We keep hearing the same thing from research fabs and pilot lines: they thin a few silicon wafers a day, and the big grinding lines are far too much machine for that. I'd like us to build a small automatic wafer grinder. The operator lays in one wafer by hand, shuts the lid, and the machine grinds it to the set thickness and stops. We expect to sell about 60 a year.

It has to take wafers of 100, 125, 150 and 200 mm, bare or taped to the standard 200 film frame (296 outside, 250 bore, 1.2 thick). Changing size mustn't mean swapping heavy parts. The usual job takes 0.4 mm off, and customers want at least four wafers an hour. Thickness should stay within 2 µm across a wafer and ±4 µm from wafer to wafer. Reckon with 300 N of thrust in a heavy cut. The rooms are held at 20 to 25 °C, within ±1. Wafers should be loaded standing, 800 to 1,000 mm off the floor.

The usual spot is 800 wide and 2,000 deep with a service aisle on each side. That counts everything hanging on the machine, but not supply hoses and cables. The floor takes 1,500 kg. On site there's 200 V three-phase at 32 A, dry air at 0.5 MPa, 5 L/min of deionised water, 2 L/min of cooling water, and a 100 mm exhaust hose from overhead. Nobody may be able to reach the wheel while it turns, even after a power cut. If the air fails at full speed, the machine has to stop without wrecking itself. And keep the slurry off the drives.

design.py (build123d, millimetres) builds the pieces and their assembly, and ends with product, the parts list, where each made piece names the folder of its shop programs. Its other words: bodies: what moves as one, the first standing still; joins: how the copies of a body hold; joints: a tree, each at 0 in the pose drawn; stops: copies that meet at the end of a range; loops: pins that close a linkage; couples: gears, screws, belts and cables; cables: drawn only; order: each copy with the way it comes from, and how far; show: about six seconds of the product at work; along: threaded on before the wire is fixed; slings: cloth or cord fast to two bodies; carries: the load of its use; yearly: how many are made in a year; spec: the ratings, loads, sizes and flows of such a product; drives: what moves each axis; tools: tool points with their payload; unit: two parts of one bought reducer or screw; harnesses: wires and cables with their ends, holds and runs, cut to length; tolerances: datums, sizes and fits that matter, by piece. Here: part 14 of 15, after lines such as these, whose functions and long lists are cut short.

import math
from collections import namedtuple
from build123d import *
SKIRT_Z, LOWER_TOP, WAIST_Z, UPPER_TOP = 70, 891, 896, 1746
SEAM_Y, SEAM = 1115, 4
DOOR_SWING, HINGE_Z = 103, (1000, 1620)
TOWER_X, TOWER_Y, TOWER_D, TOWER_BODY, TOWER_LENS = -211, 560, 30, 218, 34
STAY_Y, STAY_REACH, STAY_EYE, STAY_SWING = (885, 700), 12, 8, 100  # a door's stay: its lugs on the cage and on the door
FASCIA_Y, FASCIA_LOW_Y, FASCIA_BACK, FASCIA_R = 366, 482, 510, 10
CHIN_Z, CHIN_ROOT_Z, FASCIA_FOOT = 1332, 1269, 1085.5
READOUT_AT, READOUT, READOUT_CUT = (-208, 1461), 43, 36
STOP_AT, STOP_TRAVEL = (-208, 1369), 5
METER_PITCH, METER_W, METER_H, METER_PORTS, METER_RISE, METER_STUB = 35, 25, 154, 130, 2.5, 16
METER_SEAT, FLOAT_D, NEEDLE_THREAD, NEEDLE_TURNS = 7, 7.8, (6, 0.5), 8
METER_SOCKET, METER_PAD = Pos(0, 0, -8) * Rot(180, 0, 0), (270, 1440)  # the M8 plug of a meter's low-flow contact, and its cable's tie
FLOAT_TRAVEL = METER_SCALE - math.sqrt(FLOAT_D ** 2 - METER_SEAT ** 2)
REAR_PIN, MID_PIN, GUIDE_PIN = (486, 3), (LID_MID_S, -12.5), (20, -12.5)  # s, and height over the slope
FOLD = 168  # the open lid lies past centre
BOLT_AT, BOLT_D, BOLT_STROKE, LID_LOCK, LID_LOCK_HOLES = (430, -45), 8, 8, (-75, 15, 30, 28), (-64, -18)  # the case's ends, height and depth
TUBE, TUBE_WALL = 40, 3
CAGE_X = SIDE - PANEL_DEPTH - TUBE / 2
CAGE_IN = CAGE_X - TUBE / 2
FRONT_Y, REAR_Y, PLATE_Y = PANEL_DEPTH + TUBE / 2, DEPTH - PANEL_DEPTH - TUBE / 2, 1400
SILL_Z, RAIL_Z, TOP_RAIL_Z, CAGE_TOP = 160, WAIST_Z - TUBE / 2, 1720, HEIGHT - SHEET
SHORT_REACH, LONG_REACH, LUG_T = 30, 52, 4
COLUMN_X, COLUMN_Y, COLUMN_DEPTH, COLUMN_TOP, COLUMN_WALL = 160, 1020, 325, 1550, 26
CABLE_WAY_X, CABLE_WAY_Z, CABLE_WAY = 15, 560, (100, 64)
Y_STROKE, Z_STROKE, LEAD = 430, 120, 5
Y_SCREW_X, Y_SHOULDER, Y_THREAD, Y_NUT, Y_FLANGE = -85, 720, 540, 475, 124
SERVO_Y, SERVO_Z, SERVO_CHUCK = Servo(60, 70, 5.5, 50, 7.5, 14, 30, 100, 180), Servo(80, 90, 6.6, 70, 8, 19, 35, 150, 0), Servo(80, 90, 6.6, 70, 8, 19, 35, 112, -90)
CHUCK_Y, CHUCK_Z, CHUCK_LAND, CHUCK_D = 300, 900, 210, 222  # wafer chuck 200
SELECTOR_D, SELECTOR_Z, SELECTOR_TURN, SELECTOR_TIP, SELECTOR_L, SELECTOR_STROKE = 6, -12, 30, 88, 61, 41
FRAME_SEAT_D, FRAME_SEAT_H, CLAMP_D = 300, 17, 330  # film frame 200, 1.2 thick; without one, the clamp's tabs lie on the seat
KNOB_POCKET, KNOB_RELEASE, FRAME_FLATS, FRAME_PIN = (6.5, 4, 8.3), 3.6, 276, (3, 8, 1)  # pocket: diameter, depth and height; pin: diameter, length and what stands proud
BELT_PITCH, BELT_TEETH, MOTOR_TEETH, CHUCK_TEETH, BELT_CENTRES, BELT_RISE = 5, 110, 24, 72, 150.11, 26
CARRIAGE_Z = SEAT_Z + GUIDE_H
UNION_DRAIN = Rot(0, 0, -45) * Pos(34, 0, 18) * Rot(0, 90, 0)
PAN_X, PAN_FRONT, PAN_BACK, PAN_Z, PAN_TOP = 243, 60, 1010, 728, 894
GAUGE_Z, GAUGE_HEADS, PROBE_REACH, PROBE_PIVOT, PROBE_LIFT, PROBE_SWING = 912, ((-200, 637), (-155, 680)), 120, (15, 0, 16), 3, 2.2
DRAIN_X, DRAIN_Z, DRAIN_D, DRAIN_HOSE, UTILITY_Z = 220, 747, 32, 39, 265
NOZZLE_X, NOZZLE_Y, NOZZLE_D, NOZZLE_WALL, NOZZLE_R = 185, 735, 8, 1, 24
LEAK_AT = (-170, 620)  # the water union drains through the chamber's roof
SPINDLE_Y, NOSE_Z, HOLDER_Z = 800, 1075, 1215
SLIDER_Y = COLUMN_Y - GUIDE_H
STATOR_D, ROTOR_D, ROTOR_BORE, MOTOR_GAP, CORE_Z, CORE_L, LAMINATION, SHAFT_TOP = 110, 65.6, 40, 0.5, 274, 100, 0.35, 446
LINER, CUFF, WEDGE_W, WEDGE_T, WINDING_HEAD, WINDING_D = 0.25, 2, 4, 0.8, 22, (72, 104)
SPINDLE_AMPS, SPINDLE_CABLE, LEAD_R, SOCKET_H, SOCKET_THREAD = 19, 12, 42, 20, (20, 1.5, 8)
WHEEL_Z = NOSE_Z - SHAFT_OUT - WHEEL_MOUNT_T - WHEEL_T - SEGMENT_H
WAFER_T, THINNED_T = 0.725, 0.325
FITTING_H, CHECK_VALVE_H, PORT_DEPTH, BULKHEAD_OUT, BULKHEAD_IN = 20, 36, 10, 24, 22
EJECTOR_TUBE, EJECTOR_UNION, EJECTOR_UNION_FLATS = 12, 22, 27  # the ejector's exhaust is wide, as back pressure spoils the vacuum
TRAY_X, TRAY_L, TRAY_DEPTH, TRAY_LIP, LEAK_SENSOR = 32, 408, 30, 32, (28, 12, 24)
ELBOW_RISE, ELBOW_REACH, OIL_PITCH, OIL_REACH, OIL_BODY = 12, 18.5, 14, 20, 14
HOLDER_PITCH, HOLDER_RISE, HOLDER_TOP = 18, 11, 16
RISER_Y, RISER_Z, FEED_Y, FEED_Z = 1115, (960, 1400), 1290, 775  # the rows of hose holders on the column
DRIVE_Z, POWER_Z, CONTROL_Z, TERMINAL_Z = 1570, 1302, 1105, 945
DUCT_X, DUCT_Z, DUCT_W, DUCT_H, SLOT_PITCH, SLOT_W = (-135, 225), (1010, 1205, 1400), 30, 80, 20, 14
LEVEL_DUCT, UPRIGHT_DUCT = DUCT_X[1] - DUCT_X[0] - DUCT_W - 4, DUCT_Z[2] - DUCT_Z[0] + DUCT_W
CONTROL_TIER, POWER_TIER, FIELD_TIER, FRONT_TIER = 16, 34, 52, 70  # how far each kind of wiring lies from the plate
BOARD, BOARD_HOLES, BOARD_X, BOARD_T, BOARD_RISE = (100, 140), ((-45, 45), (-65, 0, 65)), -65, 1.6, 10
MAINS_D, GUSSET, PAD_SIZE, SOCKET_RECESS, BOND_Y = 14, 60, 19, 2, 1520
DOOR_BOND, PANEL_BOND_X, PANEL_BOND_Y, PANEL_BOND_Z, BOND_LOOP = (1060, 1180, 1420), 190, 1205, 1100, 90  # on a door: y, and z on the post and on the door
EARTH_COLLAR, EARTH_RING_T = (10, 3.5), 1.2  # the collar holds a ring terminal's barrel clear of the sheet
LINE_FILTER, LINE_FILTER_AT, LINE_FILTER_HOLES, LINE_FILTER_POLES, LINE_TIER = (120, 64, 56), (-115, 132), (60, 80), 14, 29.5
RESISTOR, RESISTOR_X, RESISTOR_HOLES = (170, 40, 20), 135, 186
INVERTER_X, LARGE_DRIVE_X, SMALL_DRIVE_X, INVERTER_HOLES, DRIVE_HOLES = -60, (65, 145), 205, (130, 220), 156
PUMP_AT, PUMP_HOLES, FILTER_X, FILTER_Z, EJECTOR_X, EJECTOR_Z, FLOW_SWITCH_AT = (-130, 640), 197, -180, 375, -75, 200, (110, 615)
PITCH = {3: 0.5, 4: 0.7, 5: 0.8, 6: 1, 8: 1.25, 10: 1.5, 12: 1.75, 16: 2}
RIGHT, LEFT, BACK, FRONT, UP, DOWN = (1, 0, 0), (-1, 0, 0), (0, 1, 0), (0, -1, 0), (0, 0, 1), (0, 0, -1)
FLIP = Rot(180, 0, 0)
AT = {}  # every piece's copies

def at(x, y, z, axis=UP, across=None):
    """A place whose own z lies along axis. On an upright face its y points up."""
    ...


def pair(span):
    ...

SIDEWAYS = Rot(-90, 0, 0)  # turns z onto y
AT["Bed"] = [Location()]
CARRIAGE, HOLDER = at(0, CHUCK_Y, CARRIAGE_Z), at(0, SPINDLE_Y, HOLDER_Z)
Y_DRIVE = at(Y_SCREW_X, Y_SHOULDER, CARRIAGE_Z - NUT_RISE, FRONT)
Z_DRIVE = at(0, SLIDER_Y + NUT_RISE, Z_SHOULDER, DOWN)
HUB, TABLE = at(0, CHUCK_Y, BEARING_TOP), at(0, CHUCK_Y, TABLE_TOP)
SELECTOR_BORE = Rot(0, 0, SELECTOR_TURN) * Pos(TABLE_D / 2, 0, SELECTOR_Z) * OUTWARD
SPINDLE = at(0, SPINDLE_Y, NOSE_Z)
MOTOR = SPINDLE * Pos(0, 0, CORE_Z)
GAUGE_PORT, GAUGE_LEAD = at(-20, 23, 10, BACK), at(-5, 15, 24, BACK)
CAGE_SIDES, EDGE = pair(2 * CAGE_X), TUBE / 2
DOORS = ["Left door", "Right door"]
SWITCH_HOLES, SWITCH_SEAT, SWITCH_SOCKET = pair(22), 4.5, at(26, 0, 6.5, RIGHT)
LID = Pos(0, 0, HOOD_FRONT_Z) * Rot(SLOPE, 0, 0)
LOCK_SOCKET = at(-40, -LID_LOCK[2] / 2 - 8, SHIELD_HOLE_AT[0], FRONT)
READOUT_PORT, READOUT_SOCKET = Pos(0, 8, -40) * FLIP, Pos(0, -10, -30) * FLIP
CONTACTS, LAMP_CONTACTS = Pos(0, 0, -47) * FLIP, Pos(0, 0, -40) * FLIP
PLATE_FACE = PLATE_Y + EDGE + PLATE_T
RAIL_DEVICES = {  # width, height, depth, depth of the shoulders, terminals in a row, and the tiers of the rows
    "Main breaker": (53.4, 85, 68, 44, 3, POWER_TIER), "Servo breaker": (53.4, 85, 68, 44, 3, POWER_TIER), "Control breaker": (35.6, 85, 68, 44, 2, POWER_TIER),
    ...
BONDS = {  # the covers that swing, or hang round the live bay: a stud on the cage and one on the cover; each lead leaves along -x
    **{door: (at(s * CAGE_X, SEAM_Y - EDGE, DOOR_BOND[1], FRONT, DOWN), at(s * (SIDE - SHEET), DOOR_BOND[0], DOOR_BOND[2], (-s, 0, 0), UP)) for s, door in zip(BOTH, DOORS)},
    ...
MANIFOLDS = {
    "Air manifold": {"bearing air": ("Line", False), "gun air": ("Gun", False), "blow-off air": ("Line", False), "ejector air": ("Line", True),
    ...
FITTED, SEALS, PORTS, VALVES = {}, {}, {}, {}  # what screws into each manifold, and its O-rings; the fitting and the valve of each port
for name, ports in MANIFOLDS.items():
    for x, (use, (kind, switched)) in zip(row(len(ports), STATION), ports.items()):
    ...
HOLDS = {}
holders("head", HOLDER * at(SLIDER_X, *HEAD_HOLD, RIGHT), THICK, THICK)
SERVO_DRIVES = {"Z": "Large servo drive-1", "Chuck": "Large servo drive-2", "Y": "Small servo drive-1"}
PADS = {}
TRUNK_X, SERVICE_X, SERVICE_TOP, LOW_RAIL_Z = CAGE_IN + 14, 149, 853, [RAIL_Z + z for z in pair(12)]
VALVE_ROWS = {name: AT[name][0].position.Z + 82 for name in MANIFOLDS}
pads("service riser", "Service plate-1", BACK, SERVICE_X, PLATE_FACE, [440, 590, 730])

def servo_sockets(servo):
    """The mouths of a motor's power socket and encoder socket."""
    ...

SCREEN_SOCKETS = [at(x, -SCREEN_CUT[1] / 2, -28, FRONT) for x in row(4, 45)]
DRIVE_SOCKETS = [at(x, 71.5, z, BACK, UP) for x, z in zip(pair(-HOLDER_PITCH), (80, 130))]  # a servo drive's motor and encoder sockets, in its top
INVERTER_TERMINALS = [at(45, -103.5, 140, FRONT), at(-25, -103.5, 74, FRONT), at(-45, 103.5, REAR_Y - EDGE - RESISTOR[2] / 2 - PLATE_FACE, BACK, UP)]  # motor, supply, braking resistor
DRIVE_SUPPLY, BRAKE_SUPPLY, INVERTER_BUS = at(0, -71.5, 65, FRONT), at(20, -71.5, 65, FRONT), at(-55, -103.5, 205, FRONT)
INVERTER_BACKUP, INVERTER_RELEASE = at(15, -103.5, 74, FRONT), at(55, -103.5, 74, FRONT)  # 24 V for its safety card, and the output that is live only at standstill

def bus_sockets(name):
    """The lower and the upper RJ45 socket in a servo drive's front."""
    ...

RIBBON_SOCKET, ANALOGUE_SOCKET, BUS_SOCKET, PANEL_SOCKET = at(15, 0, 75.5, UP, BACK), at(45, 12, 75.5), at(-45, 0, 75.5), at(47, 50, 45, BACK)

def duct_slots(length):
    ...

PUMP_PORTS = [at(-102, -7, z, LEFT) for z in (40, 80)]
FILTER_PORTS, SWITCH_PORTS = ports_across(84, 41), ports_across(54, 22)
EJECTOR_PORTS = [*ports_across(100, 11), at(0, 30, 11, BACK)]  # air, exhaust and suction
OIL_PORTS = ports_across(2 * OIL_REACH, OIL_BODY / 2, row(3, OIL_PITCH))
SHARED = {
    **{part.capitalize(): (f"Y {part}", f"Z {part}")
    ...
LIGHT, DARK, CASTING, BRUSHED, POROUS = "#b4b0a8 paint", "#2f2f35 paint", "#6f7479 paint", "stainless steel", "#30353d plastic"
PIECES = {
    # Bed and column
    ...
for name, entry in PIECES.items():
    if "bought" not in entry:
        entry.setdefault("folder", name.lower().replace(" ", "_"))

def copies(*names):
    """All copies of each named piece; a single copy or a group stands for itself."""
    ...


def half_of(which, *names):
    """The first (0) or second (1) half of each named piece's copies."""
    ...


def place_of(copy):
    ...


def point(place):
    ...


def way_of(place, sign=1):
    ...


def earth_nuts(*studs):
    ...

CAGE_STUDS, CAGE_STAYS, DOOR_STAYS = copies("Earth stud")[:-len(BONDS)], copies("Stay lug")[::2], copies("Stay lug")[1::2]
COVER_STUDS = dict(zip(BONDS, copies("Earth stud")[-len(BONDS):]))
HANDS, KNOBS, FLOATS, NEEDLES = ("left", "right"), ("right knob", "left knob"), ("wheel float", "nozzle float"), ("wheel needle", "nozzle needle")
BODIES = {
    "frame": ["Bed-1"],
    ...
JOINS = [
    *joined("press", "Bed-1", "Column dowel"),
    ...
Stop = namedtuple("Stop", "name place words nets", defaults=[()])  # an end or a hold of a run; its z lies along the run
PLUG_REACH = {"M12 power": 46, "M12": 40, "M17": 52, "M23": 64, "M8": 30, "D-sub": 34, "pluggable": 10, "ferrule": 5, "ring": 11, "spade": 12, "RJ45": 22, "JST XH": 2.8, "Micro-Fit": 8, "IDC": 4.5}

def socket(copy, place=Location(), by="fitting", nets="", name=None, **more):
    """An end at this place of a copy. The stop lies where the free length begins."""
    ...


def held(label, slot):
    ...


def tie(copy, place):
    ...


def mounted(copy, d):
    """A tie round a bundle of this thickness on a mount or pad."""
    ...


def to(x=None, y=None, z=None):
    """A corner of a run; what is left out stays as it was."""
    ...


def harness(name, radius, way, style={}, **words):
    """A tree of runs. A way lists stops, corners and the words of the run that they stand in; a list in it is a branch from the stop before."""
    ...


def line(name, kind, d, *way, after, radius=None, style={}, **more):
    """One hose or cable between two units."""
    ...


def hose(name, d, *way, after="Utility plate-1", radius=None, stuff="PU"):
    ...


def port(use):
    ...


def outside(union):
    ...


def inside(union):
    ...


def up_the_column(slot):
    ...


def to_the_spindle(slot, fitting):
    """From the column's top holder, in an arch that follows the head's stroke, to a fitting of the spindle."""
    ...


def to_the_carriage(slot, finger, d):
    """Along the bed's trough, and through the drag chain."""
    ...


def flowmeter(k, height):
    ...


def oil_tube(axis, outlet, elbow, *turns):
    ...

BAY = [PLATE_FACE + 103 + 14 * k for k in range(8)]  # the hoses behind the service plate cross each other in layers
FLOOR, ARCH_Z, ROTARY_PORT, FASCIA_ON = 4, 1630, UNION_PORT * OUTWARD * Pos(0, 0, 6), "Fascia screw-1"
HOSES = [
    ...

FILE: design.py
    *[tube for k, name in enumerate(("Rim probe", "Wafer probe")) for tube in (
        hose(f"{name} air", 4, port(name.lower()), to(y=BAY[2 + k]), to(x=-42 - 10 * k, z=HOLDS["plate"][k][1].position.Z), held("plate", k), held("left feed", k), to(y=FEED_Y - 60), to(y=SEAM_Y, z=PAN_TOP + 15, x=AT["Probe union"][k].position.X),
             outside(f"Probe union-{k + 1}"), after="Manifold screw-1"),
        hose(f"{name} lift", 4, inside(f"Probe union-{k + 1}"), to(y=SPINDLE_Y + 120), to(*(AT["Gauge head"][k] * GAUGE_PORT * Pos(0, 0, 50)).position), socket(f"Gauge head-{k + 1}", GAUGE_PORT), after="Wheel screw-1"))],
    # Vacuum
    hose("Suction", 8, port("suction"), to(y=BAY[4]), to(x=EJECTOR_X, z=EJECTOR_Z + 62), socket("Vacuum ejector-1", EJECTOR_PORTS[2])),
    hose("Outside vacuum", 8, inside("Small bulkhead union-3"), to(y=BAY[5]), port("outside vacuum")),
    hose("Ejector exhaust", EJECTOR_TUBE, socket("Vacuum ejector-1", EJECTOR_PORTS[1]), to(x=-190), to(y=BAY[4]), mounted("Tie mount-2", EJECTOR_TUBE), to(y=FEED_Y - 60), to(-DRAIN_X, SEAM_Y, FEED_Z + 6), outside("Ejector union-1")),
    hose("Chuck line", 8, port("chuck"), to(y=BAY[1]), *to_the_carriage(3, 2, 8), to(y=CHUCK_Y), to(68, CHUCK_Y + 85, 652), socket("Vacuum union-1", ROTARY_PORT)),
    hose("Readout line", 4, port("readout"), to(y=BAY[0] - 8), *up_the_column(1), to(z=RISER_Z[1] + 40), to(205, SEAM_Y - HOLDER_PITCH / 2, COLUMN_TOP), held("roof right", 0), held("roof left", 0), to(x=-234, z=1729),
         held("left rail rear", 1), held("left rail front", 1), to(y=570), socket("Vacuum readout-1", READOUT_PORT), after=FASCIA_ON),
    # Water
    hose("Water supply", 10, inside("Bulkhead union-1"), to(y=BAY[6]), port("water")),
    hose("Flush water", 8, port("flush water"), to(y=BAY[2]), port("flush")),
    *[hose(f"{use.capitalize()} feed", 8, port(use), to(y=BAY[2 - 2 * k]), *up_the_column(7 - k), to(z=RISER_Z[1] + 60), to(x=234, z=TOP_RAIL_Z + pair(HOLDER_PITCH)[1 - k]), held("right rail rear", 1 - k), held("right rail front", 1 - k),
           to(y=562 + k * HOLDER_PITCH), to(z=COLUMN_TOP), flowmeter(k + 1, -1), after=FASCIA_ON) for k, use in enumerate(("wheel water", "nozzle water"))],
    hose("Wheel water", 8, flowmeter(1, 1), to(y=FASCIA_BACK - 10), to(x=-20, y=FASCIA_BACK + 30), to(0, SPINDLE_Y - 110, 1566), socket("Water union-1", ROTARY_PORT), after=FASCIA_ON, radius=100),
    hose("Nozzle water", 8, flowmeter(2, 1), to(y=FASCIA_BACK - 40), to(NOZZLE_X, NOZZLE_Y), outside("Nozzle union-1"), after=FASCIA_ON, radius=150),
    hose("Union drain", 6, socket("Water union-1", UNION_DRAIN), to(*LEAK_AT), outside("Leak union-1"), after="Wheel screw-1", radius=150),
    hose("Cooling in", 8, inside("Small bulkhead union-1"), to(y=BAY[5]), *up_the_column(2), *to_the_spindle(2, 2), radius=135),
    hose("Cooling return", 8, socket("Flow switch-1", SWITCH_PORTS[1]), to(x=52), to(y=BAY[3]), *up_the_column(3), *to_the_spindle(3, 3), radius=150),
    hose("Cooling out", 8, socket("Flow switch-1", SWITCH_PORTS[0]), to(x=180), to(y=BAY[7]), inside("Small bulkhead union-2")),
    # Oil
    hose("Y oil feed", 4, socket("Lubricator-1", PUMP_PORTS[0]), to(x=CABLE_WAY_X + 1.5 * HOLDER_PITCH, z=600), *to_the_carriage(4, 3, 4), to(y=CHUCK_Y - 10),
         to(80, CHUCK_Y + 54, CARRIAGE_Z - OIL_BODY / 2), socket("Oil distributor-1", OIL_PORTS[5]), stuff="PA"),
    hose("Z oil feed", 4, socket("Lubricator-1", PUMP_PORTS[1]), to(x=176), *up_the_column(0), to(z=RISER_Z[1] + 100), to(235, SLIDER_Y + HOLDER_RISE), held("ear", 0), to(x=68), socket("Oil distributor-2", OIL_PORTS[4]), stuff="PA"),
    oil_tube("Y", 1, 1, to(x=-112)), oil_tube("Y", 0, 2, to(x=-85), to(-120, 386, 677)), oil_tube("Y", 4, 3, to(x=124)), oil_tube("Y", 3, 4, to(x=20), to(100, 386, 677)), oil_tube("Y", 2, 5, to(x=Y_SCREW_X), to(y=CHUCK_Y - 10, z=666)),
    oil_tube("Z", 2, 1, to(x=-40), to(-72, 988, 1319)), oil_tube("Z", 1, 2, to(x=-68)), oil_tube("Z", 5, 3, to(x=40), to(72, 988, 1319)), oil_tube("Z", 3, 4, to(x=48)), oil_tube("Z", 0, 5, to(x=-48), to(z=1455)),
]


def cores(prefix, amps, *names, colours=("brown", "black", "grey", "green-yellow", "white", "blue")):
    """Cores from pin to like pin; the earth carries nothing."""
    return [[name if name == "PE" else f"{prefix} {name}", str(k + 1), str(k + 1), colour, 0 if name == "PE" else amps] for k, (name, colour) in enumerate(zip(names, colours))]


def servo_cables(motor, servo, amps, way, brake=(), **plug):
    """Power and encoder cable of a servo motor; way gives the stops and corners of each from the holder over its drive."""
    power = cores(motor, amps, "U", "V", "W", "PE") + cores(motor, 0.5, *"UVWE", *brake)[4:]
    encoder = cores(motor, 0.1, "5V", "0V", "battery+", "battery-", "data+", "data-", colours=SIGNAL_COLOURS)
    kinds = (("power", f"{len(power)}x0.75", f"pluggable 5.08 {len(power)}", "M17 7" if brake else "M12 power 4", power), ("encoder", "6x0.25", "D-sub 9", "M12 8", encoder))
    return [line(f"{motor} {use}", f"{size} screened robot cable", 7, socket(SERVO_DRIVES[motor], DRIVE_SOCKETS[k], at_drive, keyed="label"), to(z=TOP_RAIL_Z + EDGE + HOLDER_RISE), held(f"over {motor} drive", k), *way(k),
                 socket(f"{motor} motor-1", servo_sockets(servo)[k], at_motor, **plug), after="Drive screw-1", radius=70, cores=wires) for k, (use, size, at_drive, at_motor, wires) in enumerate(kinds)]


def down_the_column(slot):
    return to(y=PLATE_Y - 70), to(*HOLDS["column top"][slot][1].position + Vector(0, 0, 120)), held("column top", slot)


def gland(copy):
    place = place_of(copy) * Pos(0, 0, BULKHEAD_OUT - 8)
    return Stop(copy, place, {"by": copy, "at": point(place), "along": way_of(place)})


def stator_leads():
    """They lie in a half turn on the winding, so that the end cap can be held off while they are soldered."""
    coil = socket("Stator winding-1", at(0, -LEAD_R, CORE_L + WINDING_HEAD + 2, RIGHT), "solder", pitch=4)
    cups = socket("Spindle socket-1", Pos(0, 0, -SOCKET_THREAD[2]) * FLIP, "solder", pitch=4)
    turn = [to(*(MOTOR * Rot(0, 0, angle) * Pos(LEAD_R / math.cos(math.pi / 6), 0, CORE_L + WINDING_HEAD + 6)).position) for angle in (-60, 0, 60)]
    return harness("Stator leads", 30, [coil, *turn, cups], {"dressed": True}, after="@stator",
                   wires=[[net, f"{coil.name}.{a}", f"{cups.name}.{b}", f"4 mm2 {colour} PTFE", amps] for net, a, b, colour, amps in cores("Spindle", SPINDLE_AMPS, *"UVW")])


SIGNAL_COLOURS = ("white", "brown", "green", "yellow", "grey", "pink")
MOTOR_CABLES = [
    *servo_cables("Y", SERVO_Y, 2.8, lambda k: (*down_the_column(4 + k), to(z=571), to(Y_SCREW_X + pair(24)[k], COLUMN_Y + 50)), exit=BACK),
    *servo_cables("Z", SERVO_Z, 5.5, lambda k: (to(y=PLATE_Y - 60), to(*(AT["Z motor"][0] * servo_sockets(SERVO_Z)[k] * Pos(0, 0, 110)).position)), brake=("brake+", "brake-")),
    *servo_cables("Chuck", SERVO_CHUCK, 5.5, lambda k: (*down_the_column(2 + k), *to_the_carriage(k, k, 7), to(y=CHUCK_Y - 8), to(*(AT["Chuck motor"][0] * servo_sockets(SERVO_CHUCK)[k] * Pos(0, 0, 68)).position))),
    stator_leads(),
    line("Spindle power", "4x4 screened robot cable", SPINDLE_CABLE, socket("Spindle socket-1", Pos(0, 0, SOCKET_H), "M23 6"), to(z=1725), mounted("Tie mount-1", SPINDLE_CABLE),
         to(z=1230), to(-158, PLATE_FACE + 140), to(z=1355), to(x=-105, z=1425), socket("Spindle inverter-1", INVERTER_TERMINALS[0], "ferrule", pitch=8),
         after="Drive screw-1", radius=180, cores=cores("Spindle", SPINDLE_AMPS, "U", "V", "W", "PE")),
]

# ---------------------------------------------------------------- wiring


def net_of(use):
    return use.upper().replace(" ", "_").replace("-", "_")


VALVE_NETS, TOWER_NETS = [net_of(use) for use in VALVES], ["GREEN", "AMBER", "RED"]
OUTPUTS, INPUTS = [*VALVE_NETS, "PUMP", *TOWER_NETS, "LAMP"], ["AIR_OK", "FLOW_OK", "OIL_OK", "DRY_OK", "Y_HOME", "Z_HOME", "VACUUM_OK", "MODE", "POWER"]
Header = namedtuple("Header", "kind x y nets")
HEADER_H = {"JST XH": 7, "Micro-Fit": 9.9, "IDC": 9.1}
HEADERS = {  # the interface board's connectors, with their nets from pin 1 on
    "J1": Header("Micro-Fit", -30, -61, ["+24V_IN", "GND"]),
    "J2": Header("IDC", -35, 0, [*[f"{net}_ON" for net in OUTPUTS], *INPUTS, "+24V_S", "GND", "GND"]),
    "J3": Header("JST XH", -32, 48, ["RIM_OUT", "RIM_REF", "WAFER_OUT", "WAFER_REF"]),
    "J4": Header("Micro-Fit", -4, -58, ["+24V"] * 10 + [*VALVE_NETS, "PUMP"]),
    "J5": Header("Micro-Fit", 28, -58, ["+24V_S"] * 4 + INPUTS[:4] + ["GND"] * 4),
    "J6": Header("JST XH", 28, -40, ["+24V_S", "GND", "Y_HOME"]),
    "J7": Header("JST XH", 28, -20, ["+24V_S", "GND", "Z_HOME"]),
    **{ref: Header("JST XH", 28, y, [f"{gauge}_{lead}" for lead in ("EXC1", "EXC2", "A", "B", "REF")]) for ref, gauge, y in (("J8", "RIM", 0), ("J9", "WAFER", 20))},
    "J10": Header("Micro-Fit", 28, 40, ["+24V_S", "+24V_S", "+24V_S", "+24V", "+24V", "GND", "VACUUM_OK", "MODE", "POWER", "LAMP", "GND", "GND"]),
    "J11": Header("JST XH", 28, 60, ["+24V", *TOWER_NETS])}
COLOURS = {"L1": "brown", "L2": "black", "L3": "grey", "PE": "green-yellow", "+24V": "red", "GND": "blue", "S": "yellow", "": "white"}
CONTROL_Y, POWER_Y, FIELD_Y = (PLATE_FACE + tier for tier in (CONTROL_TIER, POWER_TIER, FIELD_TIER))
TOP, BOTTOM, BOARD_IN, LAN = 1, -1, "Board screw-1", {"kind": "Cat6 cable", "d": 5.5}
DRESSED, TIED = {"dressed": True}, {"dressed": True, "cover": "ties"}


def header(ref, **more):
    kind, x, y, nets = HEADERS[ref]
    place = AT["Interface board"][0] * Pos(x, y, BOARD_T + HEADER_H[kind] + PLUG_REACH[kind])
    return Stop(ref, place, {"board": "Interface board-1", "ref": ref, "out": way_of(place), **more}, nets)


def terminals(copy, side, tier, nets, first=0):
    """Ferrules in the top or bottom of a rail device, from its terminal first on, counted from the left of the machine."""
    w, h, _, _, poles, *_ = RAIL_DEVICES[copy.rpartition("-")[0]]
    x = w / 2 - (first + len(nets.split()) / 2) * w / poles
    return socket(copy, at(x, side * h / 2, tier - 2, (0, side, 0), LEFT), "ferrule", nets, f"{copy} {'top' if side == TOP else 'bottom'} {tier} {first}", pitch=round(w / poles, 2))


def fork(x, y, z, way):
    return Stop(f"fork {x:.0f} {y:.0f} {z:.0f}", at(x, y, z, way), {"at": point(at(x, y, z)), "along": list(way)})


def tied(label, d):
    return [mounted(pad, d) for pad in PADS[label][1]]


def comb(start, way, reach, *stops, duct=None):
    """A straight trunk along the plate, with a fork for each end but the farthest. In a duct, each stub leaves by the nearest slot."""
    def station(place):
        return (place.position - Vector(start)).dot(Vector(way))

    slots = duct and [station(place_of(duct)) + s for s in duct_slots(UPRIGHT_DUCT if way == UP else LEVEL_DUCT)]
    items, forks = [], []
    stops = sorted(stops, key=lambda stop: station(stop.place))
    for stop in stops:
        if "out" not in stop.words:
            items.append(stop)
            continue
        foot = Vector(start) + Vector(way) * min(slots or [station(stop.place)], key=lambda s: abs(s - station(stop.place)))
        side = (stop.place.position - foot).project_to_line(Vector(way).cross(Vector(BACK)))
        near, branch = (stop.place * Pos(0, 0, 14 if side.length > 2 * DUCT_W else 4)).position, fork(*foot - Vector(way) * reach, way)
        if stop.words["out"][1]:  # a plug on the board is met from the outer tier
            stub = [to(*foot), *[to(y=FIELD_Y)] * (foot.Y == CONTROL_Y), to(near.X, None, near.Z), stop]
        else:
            stub = [to(*foot), *[to(*foot + side * (0.8 * DUCT_W / max(side.length, 1)))] * bool(duct and side.length > DUCT_W + 12), to(*near), stop]
        items += stub if stop is stops[-1] else [{"in": duct} if duct and forks else {}, branch] * (branch.name not in forks) + [stub]
        forks.append(branch.name)
    return items


def duct_rows(upright, y, way, reach, rows):
    """From the middle of an upright duct to the ends along each level one."""
    return [[{} if z == DUCT_Z[1] else {"in": copies("Upright duct")[upright]}, to(z=z), *comb((DUCT_X[upright], y, z), way, reach, *ends, duct=duct)] for z, ends, duct in zip(DUCT_Z, rows, copies("Level duct"))]


def wires(*links):
    """Each link is two ends, a size, a current and perhaps its nets; without these, it has all of the second end's. A wire takes the first free pin of its net, or shares the last."""
    taken = []

    def pin(end, net):
        pins = [f"{end.name}.{k + 1}" for k, name in enumerate(end.nets) if name == net]
        taken.append(next((free for free in pins if free not in taken), pins[-1]))
        return taken[-1]

    return [[net, pin(a, net), pin(b, net), f"{size} {next(colour for key, colour in COLOURS.items() if net.startswith(key))}", 0 if net == "PE" else amps]
            for a, b, size, amps, *nets in links for net in (nets[0].split() if nets else b.nets)]


def cable(kind, d, a, b, amps):
    """A cable with a core for each net of its second end."""
    return {"kind": kind, "d": d, "from": a.name, "to": b.name,
            "cores": [[net, str(a.nets.index(net) + 1), str(k + 1), COLOURS.get(net, SIGNAL_COLOURS[k]), 0 if net == "PE" else amps] for k, net in enumerate(b.nets)]}


def phases(mark):
    return f"L1{mark} L2{mark} L3{mark}"

def mains_harness():
    floor = [Vector(x, y, MAINS_D / 2) for x, y in ((-494, 1864), (-416, 1738), (-292, 1628))]
    start, strip = at(*floor[0], tuple((floor[1] - floor[0]).normalized())), at(17 - CAGE_IN, REAR_Y - 33, WAIST_Z + 10)
    supply = Stop("supply", start, {"by": "open", "at": point(start), "out": way_of(start)}, [*phases("").split(), "PE"])
    jacket = Stop("jacket", strip, {"by": "strip", "at": point(strip), "along": list(UP)}, supply.nets)
    ties = [tie("Rear post-1", at(MAINS_D / 2 - CAGE_IN, REAR_Y, z))._replace(name=f"post {z}") for z in (420, 640, 1080)]
    isolator, earth = socket("Isolator-1", at(0, -32, -32, FRONT), "ferrule", phases(""), pitch=15), terminals("Earth terminals-1", BOTTOM, POWER_TIER, "PE")
    way = [supply, to(*floor[1]), to(*floor[2]), gland("Mains gland-1"), to(z=215), to(MAINS_D / 2 - CAGE_IN, REAR_Y, 340), *ties[:2], to(z=730), to(*strip.position - Vector(0, 0, 70)), jacket,
           [{"radius": 25, **DRESSED}, to(z=WAIST_Z + 45), to(x=-190), to(-160, REAR_Y, WAIST_Z + 9.5), *tied("earth", 5), {"radius": 18, **DRESSED}, to(x=earth.place.position.X), to(y=POWER_Y, z=WAIST_Z), earth],
           {"cover": "sleeve"}, to(z=WAIST_Z + 40), to(MAINS_D / 2 - CAGE_IN, REAR_Y, 1030), ties[2], {"cover": "sleeve"}, to(z=1110), to(*isolator.place.position - Vector(0, 0, 30)), isolator]
    return harness("Mains", 70, way, after="Utility plate screw-1", cables=[cable("4x6 black rubber cable", MAINS_D, supply, jacket, 20)], wires=wires((jacket, isolator, "6 mm2", 20), (jacket, earth, "6 mm2", 0)))


def filter_terminals(side, nets, first=0):
    """Ferrules in the mains filter's line (-1) or load (1) end, from its terminal first on, counted upward."""
    y = (first + len(nets.split()) / 2 - 2) * LINE_FILTER_POLES
    return socket("Mains filter-1", at(side * LINE_FILTER[0] / 2, y, LINE_TIER, (side, 0, 0), BACK), "ferrule", nets, pitch=LINE_FILTER_POLES)


def feed_harnesses():
    isolator, breaker = socket("Isolator-1", at(0, 32, -32, BACK), "ferrule", phases("A"), pitch=15), terminals("Main breaker-1", TOP, POWER_TIER, phases("G"))
    supply, load = filter_terminals(-1, phases("A")), filter_terminals(1, phases("G"))
    ways = {"Filter feed": [isolator, supply], "Breaker feed": [load, to(x=breaker.place.position.X), breaker]}
    return [harness(name, 25, way, TIED, after="Utility plate screw-1", wires=wires((way[0], way[-1], "6 mm2", 20))) for name, way in ways.items()]


def earth_ring(stud):
    return socket(stud, at(0, 0, EARTH_COLLAR[1], LEFT, UP), "ring M6", "PE")


def cover_bond(cover, cage_stud):
    """A slack lead: along a door's hinges, or in a loop that lets a panel be lifted off."""
    studs = cage_stud, COVER_STUDS[cover]
    start, end = map(earth_ring, studs)
    turns = [to(*(place_of(stud) * Pos(-BOND_LOOP, 0, 65 if cover in DOORS else 20)).position) for stud in studs]
    return harness(f"{cover} bond", 40, [start, *turns, to(*(end.place * Pos(0, 0, 3)).position), end], after=earth_nuts(cage_stud)[0], wires=wires((start, end, "6 mm2", 0)))


def bond_harnesses():
    studs = [earth_ring(stud) for stud in CAGE_STUDS[:2]]
    earth, case = terminals("Earth terminals-1", BOTTOM, POWER_TIER, "PE", 5), filter_terminals(-1, "PE", 3)
    ways = {"Cage bond": [studs[0], to(x=earth.place.position.X), earth], "Filter bond": [studs[1], to(x=15 - CAGE_IN), to(*case.place.position - Vector(25, 0, 0)), case]}
    return [*[harness(name, 18, way, DRESSED, after="Utility plate screw-1", wires=wires((way[0], way[-1], "6 mm2", 0))) for name, way in ways.items()], *map(cover_bond, BONDS, CAGE_STUDS[2:])]


def resistor_harness():
    """The resistor takes the 12 kJ of spindle and wheel when they stop from full speed."""
    resistor = socket("Braking resistor-1", at(-RESISTOR[0] / 2, 0, RESISTOR[2] / 2 + 3, LEFT, BACK), "lead", "DC+ CHOPPER", pitch=8)
    inverter = socket("Spindle inverter-1", INVERTER_TERMINALS[2], "ferrule", "DC+ CHOPPER", pitch=8)
    return harness("Resistor leads", 20, [resistor, to(x=10), inverter], {"cover": "twisted"}, after=copies("Drive screw")[-1],
                   wires=[[net, f"{resistor.name}.{k + 1}", f"{inverter.name}.{k + 1}", "1.5 mm2 black silicone 600 V", 2] for k, net in enumerate(resistor.nets)])


def power_harness():
    def poles(copy, side, nets, first=0):
        return terminals(copy, side, POWER_TIER, nets, first)

    main, supply = poles("Main breaker-1", BOTTOM, phases("B")), poles("Power supply-1", BOTTOM, "L1F L2F PE", 1)
    control = poles("Control breaker-1", TOP, "L1B L2B"), poles("Control breaker-1", BOTTOM, "L1F L2F")
    one, two, servo = [(poles(copy, TOP, phases(a)), poles(copy, BOTTOM, phases(b))) for copy, (a, b) in (("Contactor-1", "BC"), ("Contactor-2", "CD"), ("Servo breaker-1", "DE"))]
    earths = poles("Earth terminals-1", TOP, "PE PE"), poles("Earth terminals-1", TOP, "PE PE PE", 2)
    inverter = socket("Spindle inverter-1", INVERTER_TERMINALS[1], "ferrule", phases("D") + " PE", pitch=8)
    drives = [socket(copy, DRIVE_SUPPLY, "pluggable 5.08 4", phases("E") + " PE", keyed="label") for copy in SERVO_DRIVES.values()][::-1]
    rows = (earths, (main, supply, control[1], one[1], two[1], servo[1]), (control[0], one[0], two[0], servo[0], inverter, *drives))
    return harness("Power", 18, [fork(DUCT_X[1], POWER_Y, DUCT_Z[1] + 25, UP), *duct_rows(1, POWER_Y, LEFT, 15, rows)], DRESSED, after=BOARD_IN, wires=wires(
        (main, one[0], "6 mm2", 19), (one[1], two[0], "6 mm2", 19), (two[1], inverter, "6 mm2", 15, phases("D")), (earths[0], inverter, "6 mm2", 0, "PE"), (two[1], servo[0], "2.5 mm2", 4),
        *[(a, b, "1.5 mm2", 4, phases("E")) for a, b in zip([servo[1], *drives], drives)], *[(earths[1], drive, "1.5 mm2", 0, "PE") for drive in drives],
        (one[0], control[0], "2.5 mm2", 1), (control[1], supply, "1.5 mm2", 1, "L1F L2F"), (earths[0], supply, "1.5 mm2", 0, "PE")))


def control_harness():
    def poles(copy, side, nets, first=0):
        return terminals(copy, side, RAIL_DEVICES[copy.rpartition("-")[0]][5], nets, first)

    both = "+24V_IN GND"
    supply, board, brake = poles("Power supply-1", TOP, both, 1), header("J1"), socket(SERVO_DRIVES["Z"], BRAKE_SUPPLY, "pluggable 3.81 2", both)
    backup = socket("Spindle inverter-1", INVERTER_BACKUP, "pluggable 5.08 2", both)
    bars = [poles("Supply terminals-1", TOP, f"{both} {both}", first) for first in (0, 4, 8)]
    controller = poles("Controller-1", BOTTOM, both, 2), poles("Controller-1", TOP, "GUARDS_OK RESET", 5)
    relay = poles("Safety relay-1", BOTTOM, f"{both} GUARDS_OK RESET"), poles("Safety relay-1", TOP, "K1 K2 S33 S34")
    coils = poles("Contactor-1", TOP, "K1 GND S33 S35"), poles("Contactor-2", TOP, "K2 GND S35 S34")  # the relay resets only if both break contacts are shut
    rows = ((*bars, board, controller[0]), (relay[0], controller[1]), (relay[1], supply, brake, backup, *coils))
    return harness("Control", 12, [fork(DUCT_X[0], CONTROL_Y, DUCT_Z[1] - 20, UP), *duct_rows(0, CONTROL_Y, RIGHT, 10, rows)], DRESSED, after=BOARD_IN, wires=wires(
        (bars[0], supply, "1.5 mm2", 5), (bars[0], board, "0.75 mm2", 3.5), (bars[1], controller[0], "0.75 mm2", 0.5), (bars[1], relay[0], "0.75 mm2", 0.5, both), (bars[2], brake, "0.75 mm2", 0.5),
        (bars[1], backup, "0.75 mm2", 0.5),
        (relay[0], controller[1], "0.5 mm2", 0.01), (relay[1], coils[0], "0.5 mm2", 0.2, "K1 S33"), (relay[1], coils[1], "0.5 mm2", 0.2, "K2 S34"), (bars[2], coils[0], "0.5 mm2", 0.4, "GND"), (*coils, "0.5 mm2", 0.2, "GND S35")))


def fan_harness():
    bar, fan = terminals("Supply terminals-1", BOTTOM, CONTROL_TIER, "+24V_IN GND", 10), socket("Cabinet fan-1", at(60, -45, 20, RIGHT), "spade 2.8", "+24V_IN GND", pitch=8)
    way = [bar, to(z=TERMINAL_Z - 43), *tied("fan plate", 3), to(x=200), to(CAGE_IN - 8.5, REAR_Y, 960), *tied("fan post", 3), to(z=1470), to(y=REAR_Y - 50, z=1520), to(y=REAR_Y - 50, z=1565), fan]
    return harness("Fan", 15, way, {"cover": "twisted"}, after=BOARD_IN, wires=wires((bar, fan, "0.5 mm2", 0.2)))


def service_harness():
    outputs, inputs, y = header("J4"), header("J5"), PLATE_FACE + 11
    valves = {use: socket(copy, Pos(0, 11, 46), "lead", f"+24V {net_of(use)}", pitch=2) for use, copy in VALVES.items()}
    pressure, flow = socket("Pressure switch-1", Pos(0, 0, 48), "lead", "+24V_S GND AIR_OK", pitch=2), socket("Flow switch-1", at(0, 15, 11, BACK), "lead", "+24V_S GND FLOW_OK", pitch=2)
    pump = socket("Lubricator-1", at(-25, 108, 14, BACK), "JST XH 4", "+24V PUMP +24V_S OIL_OK")
    air, chuck, water = [(fork(SERVICE_X, y, z + 15, UP), [to(z=z), *comb((SERVICE_X, y, z), LEFT, 10, *[valves[use] for use in MANIFOLDS[name] if use in valves], *more, *tied(name, 5))])
                         for (name, z), more in zip(VALVE_ROWS.items(), ([pressure], [], [pump]))]
    riser, x = tied("service riser", 8), DUCT_X[0] + 7
    leak, low = socket("Leak sensor-1", Pos(0, -LEAK_SENSOR[2], LEAK_SENSOR[1]), "lead", "+24V_S GND DRY_OK", pitch=2), tied("leak", 3)
    way = [leak, to(z=SILL_Z), to(y=y - 2.5, z=200), low[0], to(z=245), to(x=SERVICE_X + 14, z=265), to(z=315), to(x=SERVICE_X, z=335), low[1], *air, riser[0],
           *chuck, riser[1], fork(SERVICE_X, y, 665, UP), [to(z=650), flow], riser[2], *water, to(z=SERVICE_TOP), *tied("service top", 10), to(x=x), to(z=900), to(y=FIELD_Y, z=970), to(z=DUCT_Z[0]),
           *comb((x, FIELD_Y, DUCT_Z[0]), RIGHT, 12, outputs, inputs, duct="Level duct-1")]
    return harness("Service", 15, way, DRESSED, after=BOARD_IN, wires=wires(
        *[(outputs, valve, "AWG22", 0.3) for valve in valves.values()], (outputs, pump, "AWG22", 0.5, "+24V PUMP"),
        *[(inputs, switch, "AWG22", 0.02) for switch in (pressure, flow, leak)], (inputs, pump, "AWG22", 0.01, "+24V_S OIL_OK")))


def into_the_bay(label, rise, y, *headers):
    """From the left rear rail over the cross tube, and up the duct to the board."""
    x = DUCT_X[0] - 7
    return *tied(label, 6), to(y=1335), to(y=1375, z=WAIST_Z + rise), to(y=y), to(x=x), *comb((x, y, DUCT_Z[0]), UP, 22, *headers, duct="Upright duct-1")


def sensor_harness():
    headers, x = [header(ref, keyed="label") for ref in ("J6", "J7")], 11 - CAGE_IN
    sensors = [socket(copy, Pos(0, 0, -50) * FLIP, "M8 3", " ".join(end.nets)) for copy, end in zip(copies("Home sensor"), headers)]
    way = [sensors[0], to(y=40), to(x=-210), to(-TRUNK_X, 110), to(z=RAIL_Z - EDGE - 9), *tied("waist rail", 4.3), to(y=1045), to(x, 1085), to(y=1130, z=LOW_RAIL_Z[0]), fork(x, SEAM_Y + 45, LOW_RAIL_Z[0], BACK),
           [to(y=SEAM_Y), *tied("middle post", 4.3)[::-1], to(z=1520), sensors[1]], *into_the_bay("sensor rail", 12, FIELD_Y, *headers)]
    return harness("Sensors", 30, way, DRESSED, after=BOARD_IN, cables=[cable("3x0.25 cable", 4.3, a, b, 0.02) for a, b in zip(headers, sensors)])

def gauge_harness():
    """The gauges' leads are threaded through the chamber's gland before their housings go on."""
    headers = [header(ref, keyed="label", fitted_in_place=True) for ref in ("J8", "J9")]
    gauges = [socket(copy, GAUGE_LEAD, "lead", " ".join(end.nets)) for copy, end in zip(copies("Gauge head"), headers)]
    x, _, z = AT["Gauge gland"][0].position
    way = [fork(x, PAN_BACK - 40, z, BACK), *[[to(y=PAN_BACK - 60), to(*gauge.place.position + Vector(0, 120, 0)), gauge] for gauge in gauges], gland("Gauge gland-1"),
           to(y=PAN_BACK + 45), to(y=PAN_BACK + 75, z=z - 15), to(10 - CAGE_IN, SEAM_Y + 60, LOW_RAIL_Z[1]), *into_the_bay("gauge rail", 24, FIELD_Y - 9, *headers)]
    return harness("Gauges", 30, way, DRESSED, after=BOARD_IN, cables=[cable("5x0.08 screened cable", 3, a, b, 0.01) for a, b in zip(headers, gauges)])


def front_harness():
    """To the fascia, the tower and the guards' switches; the stop button and these lie in series on two channels."""
    fascia, lights, lan = header("J10"), header("J11", keyed="label"), socket("Controller-1", PANEL_SOCKET, "RJ45", keyed="label")
    relay, stop = terminals("Safety relay-1", TOP, FRONT_TIER, "S11 S12 S21 S22"), socket("Stop switch-1", CONTACTS, "ferrule", "S11 S1A S21 S2A", pitch=3.5)
    lid, right, left = [socket(copy, SWITCH_SOCKET, "M8 4", f"S1{a} S1{b} S2{a} S2{b}") for copy, (a, b) in (("Lid switch-1", "AL"), ("Door switch-2", "BC"), ("Door switch-1", "C2"))]
    lock, release = socket("Lid lock-1", LOCK_SOCKET, "M12 8", "S1L S1B S2L S2B UNLOCK GND"), socket("Spindle inverter-1", INVERTER_RELEASE, "pluggable 3.81 2", "AT_REST GND")
    lid, lock = [end._replace(words={**end.words, "fitted_in_place": True}) for end in (lid, lock)]  # their wires are threaded through the shield's grommet
    meters = [socket(copy, METER_SOCKET, "M8 3", nets) for copy, nets in zip(copies("Flowmeter"), ("NOZZLE_OK WATER_OK", "+24V_S NOZZLE_OK"))]
    controller, grommet = terminals("Controller-1", TOP, CONTROL_TIER, "AT_REST UNLOCK WATER_OK", 1), AT["Shield grommet"][0].position
    tower = socket("Tower body-1", Pos(0, 0, -14) * FLIP, "M8 4", " ".join(lights.nets))
    readout, lamp = socket("Vacuum readout-1", READOUT_SOCKET, "JST XH 3", "+24V_S GND VACUUM_OK"), socket("Power lamp-1", LAMP_CONTACTS, "ferrule", "+24V LAMP", pitch=6)
    keys = [socket(copy, CONTACTS, "ferrule", f"+24V_S {net}", pitch=7) for copy, net in zip(copies("Key switch"), ("MODE", "POWER"))]
    screen_lan, screen = socket("Touch panel-1", SCREEN_SOCKETS[0], "RJ45", name="screen data"), socket("Touch panel-1", SCREEN_SOCKETS[3], "pluggable 5.08 2", "+24V GND", "screen supply")
    inside_x, under, foot = 13 - CAGE_IN, TOP_RAIL_Z - EDGE - 13, (FASCIA_LOW_Y + 12, CHIN_ROOT_Z - 20)
    rail, post, chin = tied("top rail", 12), tied("fascia post", 12), tied("fascia foot", 7)
    behind = (meters[1].place * Pos(0, 0, 20)).position

    def from_the_foot(end):
        x = end.place.position.X
        return fork(x - 30, *foot, RIGHT), [to(x=x), to(z=CHIN_ROOT_Z + 50), *[to(y=end.place.position.Y, z=CHIN_Z + 10)] * (end in (screen_lan, screen)), end]

    way = [fascia, {"radius": 15}, to(y=FIELD_Y), to(x=DUCT_X[0]), fork(DUCT_X[0], FIELD_Y, CONTROL_Z + 75, UP), [to(z=lights.place.position.Z), lights],
           fork(DUCT_X[0], FIELD_Y, DUCT_Z[1] + 30, UP), [{"in": "Level duct-2"}, to(z=DUCT_Z[1]), fork(controller.place.position.X - 45, FIELD_Y, DUCT_Z[1], RIGHT),
                                                           [{"radius": 12}, *comb((DUCT_X[0], FIELD_Y, DUCT_Z[1]), RIGHT, 0, controller, duct="Level duct-2")], to(lan.place.position.X, lan.place.position.Y), lan],
           {"in": "Upright duct-1"}, fork(DUCT_X[0], FIELD_Y, DUCT_Z[2] - 15, UP), [{"radius": 12}, to(z=DUCT_Z[2]), *comb((DUCT_X[0], FIELD_Y, DUCT_Z[2]), RIGHT, 0, relay, duct="Level duct-3")],
           fork(DUCT_X[0], FIELD_Y, DUCT_Z[2] + 20, UP), [{"radius": 12}, to(z=DUCT_Z[2] + 30), to(*release.place.position - Vector(0, 0, 10)), release],
           to(z=DUCT_Z[2] + 35), to(-TRUNK_X, PLATE_FACE + 25, 1560), *tied("rear rail", 12), to(y=SEAM_Y + 75), to(inside_x, SEAM_Y + 25), to(y=SEAM_Y - 25), to(-TRUNK_X, SEAM_Y - 75), *rail[:2],
           fork(-TRUNK_X, 730, under, BACK), [to(y=700), to(x=left.place.position.X), left],
           fork(-TRUNK_X, 680, under, BACK), [to(y=660), to(TOWER_X + 50, 640, 1640), to(TOWER_X, TOWER_Y, 1680), tower], rail[2],
           fork(-TRUNK_X, 610, under, BACK), [to(y=595), to(-180, FASCIA_BACK, CAGE_TOP - TUBE - 9), *tied("roof", 4), to(x=200), to(TRUNK_X, 560, under + 4), *tied("right door", 4), to(y=700), to(x=right.place.position.X), right],
           to(y=590), to(inside_x, 545, 1650), to(y=FASCIA_BACK, z=1610), post[0], fork(inside_x, FASCIA_BACK, 1500, UP), [to(z=readout.place.position.Z), to(READOUT_AT[0], FASCIA_Y + 60), readout],
           fork(inside_x, FASCIA_BACK, 1460, UP), [to(z=1445), to(y=FASCIA_BACK - 30, z=1420), to(x=-CAGE_X - EDGE - 9, z=1390), to(y=FASCIA_BACK - 8, z=1350), *tied("hood post", 5), to(z=grommet.Z + 20),
                                                   to(grommet.X, grommet.Y + 9, grommet.Z), fork(grommet.X, grommet.Y - 20, grommet.Z, BACK), [to(*(lock.place * Pos(0, 0, 15)).position), lock],
                                                   to(y=445), to(-CAGE_X - EDGE, 410, WAIST_Z + 10.5), *tied("hood cheek", 4), to(y=30), *tied("hood foot", 4), to(x=-130), to(*lid.place.position - Vector(25, 0, 0)), lid],
           post[1], fork(inside_x - 3, FASCIA_BACK, 1390, UP), [to(z=STOP_AT[1]), to(STOP_AT[0], FASCIA_Y + 80), stop],
           to(z=1350), to(y=foot[0], z=foot[1], x=inside_x + 10), chin[0], *from_the_foot(screen_lan), *from_the_foot(screen), chin[1], *from_the_foot(keys[0]), *from_the_foot(lamp), *from_the_foot(keys[1]),
           to(x=CAGE_IN - 20), to(z=CHIN_ROOT_Z + 50), to(y=FASCIA_LOW_Y - 30, z=CHIN_Z + 5), to(METER_PAD[0], FASCIA_Y + 10, CHIN_Z + 30), *tied("meters", 3), to(z=METER_PAD[1] + 30), to(y=behind.Y, z=behind.Z), fork(behind.X + 20, behind.Y, behind.Z, RIGHT),
           [to(x=behind.X), meters[1]], to(x=behind.X - METER_PITCH), meters[0]]
    chain = [relay, stop, lid, lock, right, left, relay]
    return harness("Front", 30, way, DRESSED, after=FASCIA_ON, cables=[{**LAN, "from": lan.name, "to": screen_lan.name}], wires=wires(
        (lights, tower, "AWG22", 0.1), (fascia, screen, "AWG22", 0.5), *[(fascia, end, "AWG22", 0.02) for end in (readout, lamp, *keys)],
        (release, controller, "AWG22", 0.25, "AT_REST"), (controller, lock, "AWG22", 0.25, "UNLOCK"), (release, lock, "AWG22", 0.25, "GND"),
        (keys[1], meters[1], "AWG22", 0.02, "+24V_S"), (*meters, "AWG22", 0.02, "NOZZLE_OK"), (meters[0], controller, "AWG22", 0.02, "WATER_OK"),
        *[(a, b, "AWG22", 0.05, " ".join(net for net in a.nets if net in b.nets)) for a, b in zip(chain, chain[1:])]))


def controller_cables():
    """The motion bus from drive to drive, and the interface board's two cables."""
    def bus(motor, k):
        return socket(SERVO_DRIVES[motor], bus_sockets(SERVO_DRIVES[motor].rpartition("-")[0])[k], "RJ45", keyed="label")

    loop_y = PLATE_FACE + 238
    ways = [(socket("Controller-1", BUS_SOCKET, "RJ45", keyed="label"), to(y=PLATE_FACE + 140), to(TRUNK_X, REAR_Y - 30, 1240), *tied("bus", 5.5), to(z=1390), to(SMALL_DRIVE_X, loop_y, 1470), bus("Y", 0)),
            (bus("Y", 1), to(y=loop_y), bus("Chuck", 1)), (bus("Chuck", 0), to(y=loop_y), bus("Z", 0)),
            (bus("Z", 1), to(y=loop_y), to(x=25, z=1480), to(y=PLATE_FACE + 205, x=60, z=1405), socket("Spindle inverter-1", INVERTER_BUS, "RJ45"))]
    gauges, analogue = header("J3", keyed="label"), socket("Controller-1", ANALOGUE_SOCKET, "pluggable 3.81 4", " ".join(HEADERS["J3"].nets))
    ends = [end._replace(place=at(*end.place.position + Vector(3 * s, -2, 0), (s, 0, 0)), words={**end.words, "exit": [s, 0, 0]}) for end, s in ((header("J2"), 1), (socket("IO module-1", RIBBON_SOCKET, "IDC 26"), -1))]
    return [*[line(f"Bus {k + 1}", *LAN.values(), *way, after=BOARD_IN, radius=36) for k, way in enumerate(ways)],
            harness("Gauge signals", 35, [gauges, to(y=PLATE_FACE + 125), analogue], after=BOARD_IN, cables=[cable("4x0.14 screened cable", 4.4, gauges, analogue, 0.01)]),
            harness("Ribbon", 8, [ends[0], to(x=BOARD_X + BOARD[0] / 2), ends[1]], after=BOARD_IN, cables=[{"kind": "ribbon 26-way", "from": ends[0].name, "to": ends[1].name, "amps": 0.1}])]


WIRING = [mains_harness(), *feed_harnesses(), *bond_harnesses(), power_harness(), resistor_harness(), control_harness(), fan_harness(),
          service_harness(), sensor_harness(), gauge_harness(), front_harness(), *controller_cables()]

# ---------------------------------------------------------------- product


def joint(name, kind, on, moves, place, way, **more):
    return {"name": name, "type": kind, "on": on, "moves": moves, "at": point(place), "axis": list(way), **more}


def thrust(torque):
    """What a ball screw of 90% efficiency pushes with, in N."""
    return round(torque * math.tau * 0.9 / (LEAD / 1000), -1)


def probe_on(height):
    """The swing at which a probe lies so far over the chuck's face."""
    return round(math.degrees(math.asin((PROBE_LIFT - height) / (PROBE_REACH - PROBE_PIVOT[0]))), 2)


def listed(entry):
    """The same entry, with shared parts and their copies under the names of the parts list."""
    if isinstance(entry, dict):
        return {listed(key): listed(value) for key, value in entry.items()}
    return [listed(item) for item in entry] if isinstance(entry, (list, tuple)) else LISTED_AS.get(entry, entry)


LISTED_AS = {use: part for part, uses in SHARED.items() for use in uses}
LISTED_AS |= {copy: f"{part}-{k + 1}" for part, uses in SHARED.items() for k, copy in enumerate(copies(*uses))}
BELT_RATIO = CHUCK_TEETH / MOTOR_TEETH
TOUCH_Z = CHUCK_Z + WAFER_T - WHEEL_Z  # head travel at which the wheel meets a new wafer
KNOB_TURN = round(360 * KNOB_RELEASE / PITCH[5])

product = listed({
    "name": "Automatic wafer grinder",
    "yearly": 60,
    "pieces": PIECES,
    "bodies": BODIES,
    "joins": JOINS,
    "joints": [
        joint("y axis", "slide", "frame", "carriage", CARRIAGE, BACK, range=[0, Y_STROKE]),
        joint("z axis", "slide", "frame", "head", Z_DRIVE, UP, range=[-Z_STROKE, 0]),
        joint("spindle", "hinge", "head", "spindle", SPINDLE, UP),
        joint("chuck", "hinge", "carriage", "chuck", HUB, UP),
        joint("chuck motor", "hinge", "carriage", "chuck motor rotor", AT["Chuck motor"][0], UP),
        joint("wafer size", "screw", "chuck", "selector", AT["Zone selector"][0], way_of(SELECTOR_BORE, -1), pitch=PITCH[8], range=[0, round(360 * SELECTOR_STROKE / PITCH[8])], holds_by=["Selector O-ring-1", "Table base-1"]),  # to the thread's end
        joint("frame clamp", "slide", "chuck", "frame clamp", TABLE, UP, range=[0, FRAME_SEAT_H], comes_out=True, holds_by="hand", after=dict.fromkeys(KNOBS, KNOB_TURN)),  # free only with both knobs out of their pockets
        *[joint(name, "screw", "frame clamp", name, knob, way_of(knob), pitch=PITCH[5], range=[0, KNOB_TURN], holds_by=[f"Clamp knob-{k + 1}", "Clamp ring-1"]) for k, (name, knob) in enumerate(zip(KNOBS, AT["Clamp knob"]))],
        joint("y screw", "hinge", "frame", "y screw", Y_DRIVE, FRONT),
        joint("z screw", "hinge", "frame", "z screw", Z_DRIVE, DOWN),
        *[joint(name, "hinge", "frame", name, head * Pos(PROBE_PIVOT), BACK, range=[0, PROBE_SWING]) for name, head in zip(("rim probe", "wafer probe"), AT["Gauge head"])],
        joint("lid rise", "hinge", "frame", "rear leaf", LID * Pos(0, *REAR_PIN), LEFT),
        joint("lid", "hinge", "rear leaf", "front leaf", LID * Pos(0, *MID_PIN), RIGHT, range=[0, FOLD], holds_by="hand", after={"lid lock": BOLT_STROKE}),
        joint("lid lock", "slide", "frame", "lid bolt", AT["Lid lock"][0], LEFT, range=[0, BOLT_STROKE]),
        *[joint(f"{hand} door", "hinge", "frame", f"{hand} door", AT["Door hinge arm"][2 * k], way_of(AT["Door hinge arm"][2 * k], -1), range=[0, DOOR_SWING], after={f"{hand} lock": 90}) for k, hand in enumerate(HANDS)],
        *[joint(f"{hand} lock", "hinge", f"{hand} door", f"{hand} lock", lock, way_of(lock), range=[0, 90], holds_by=half_of(k, "Door lock", "Door lock plug")) for k, (hand, lock) in enumerate(zip(HANDS, AT["Door lock"]))],
        *[joint(name, "slide", "frame", name, ball, UP, range=[0, round(FLOAT_TRAVEL, 2)], holds_by="load") for name, ball in zip(FLOATS, AT["Flowmeter float"])],
        *[joint(name, "screw", "frame", name, meter * Pos(0, -METER_PORTS / 2), FRONT, pitch=NEEDLE_THREAD[1], range=[0, 360 * NEEDLE_TURNS], holds_by=half_of(k, "Flowmeter knob", "Flowmeter"))
          for k, (name, meter) in enumerate(zip(NEEDLES, AT["Flowmeter"]))],
        joint("stop button", "slide", "frame", "stop button", AT["Stop button"][0], BACK, range=[0, STOP_TRAVEL], holds_by=copies("Stop switch", "Stop button")),
        *[joint(name, "hinge", "frame", name, AT["Key"][k], BACK, range=[0, 90], holds_by=half_of(k, "Key switch", "Key")) for k, name in enumerate(("mode key", "power key"))],
    ],
    "stops": [
        {"joint": "y axis", "at": 0, "between": ["Carriage-1", "Stop buffer-1"]},
        {"joint": "y axis", "at": Y_STROKE, "between": ["Carriage-1", "Stop buffer-2"]},
        {"joint": "z axis", "at": 0, "between": ["Spindle holder-1", "Stop buffer-3"]},
        {"joint": "z axis", "at": -Z_STROKE, "between": ["Spindle holder-1", "Stop buffer-4"]},
        {"joint": "frame clamp", "at": 0, "between": ["Clamp tab-1", "Frame seat-1"]},
        {"joint": "lid", "at": 0, "between": ["Fold hinge front leaf-1", "Fold hinge rear leaf-1"]},
        {"joint": "lid", "at": FOLD, "between": ["Guide pin-1", "Lid track-1"]},
        # an open door hangs in its rope before the hinge's arm meets it
        *[{"joint": f"{hand} door", "at": angle, "between": [f"{DOORS[k]}-1", other]} for k, hand in enumerate(HANDS) for angle, other in ((0, f"Door buffer-{k + 1}"), (DOOR_SWING, f"Door hinge arm-{2 * k + 1}"))],
        *[{"joint": name, "at": end, "between": half_of(k, "Flowmeter float", "Flowmeter")} for k, name in enumerate(FLOATS) for end in (0, round(FLOAT_TRAVEL, 2))],
    ],
    "loops": [{"between": ["frame", "front leaf"], "type": "slot", "at": point(LID * Pos(0, *GUIDE_PIN)), "axis": list(RIGHT), "along": way_of(LID * SIDEWAYS)}],
    "couples": [
        {"follows": "y screw", "drive": "y axis", "ratio": 360 / LEAD, "between": ["Y ball screw-1", "Y ball nut-1"], "unit": True},
        {"follows": "z screw", "drive": "z axis", "ratio": 360 / LEAD, "between": ["Z ball screw-1", "Z ball nut-1"], "unit": True},
        {"follows": "chuck motor", "drive": "chuck", "between": ["Motor pulley-1", "Chuck pulley-1"], "belt": "Chuck belt-1"},
    ],
    "slings": [[bellows, "frame", "carriage"] for bellows in copies("Front bellows", "Rear bellows")],  # pleated cloth, screwed to the pan and to the table cover
    "cables": [  # the doors' stays: wire ropes cut to come taut at STAY_SWING; drawn without their slack and snap hooks
        {"d": 3, "finish": BRUSHED, "through": [[body, point(lug * Pos(STAY_REACH, 0, LUG_T / 2)), list(way)] for body, lug, way in zip(("frame", f"{hand} door"), AT["Stay lug"][2 * k:], (DOWN, UP))]}
        for k, hand in enumerate(HANDS)],
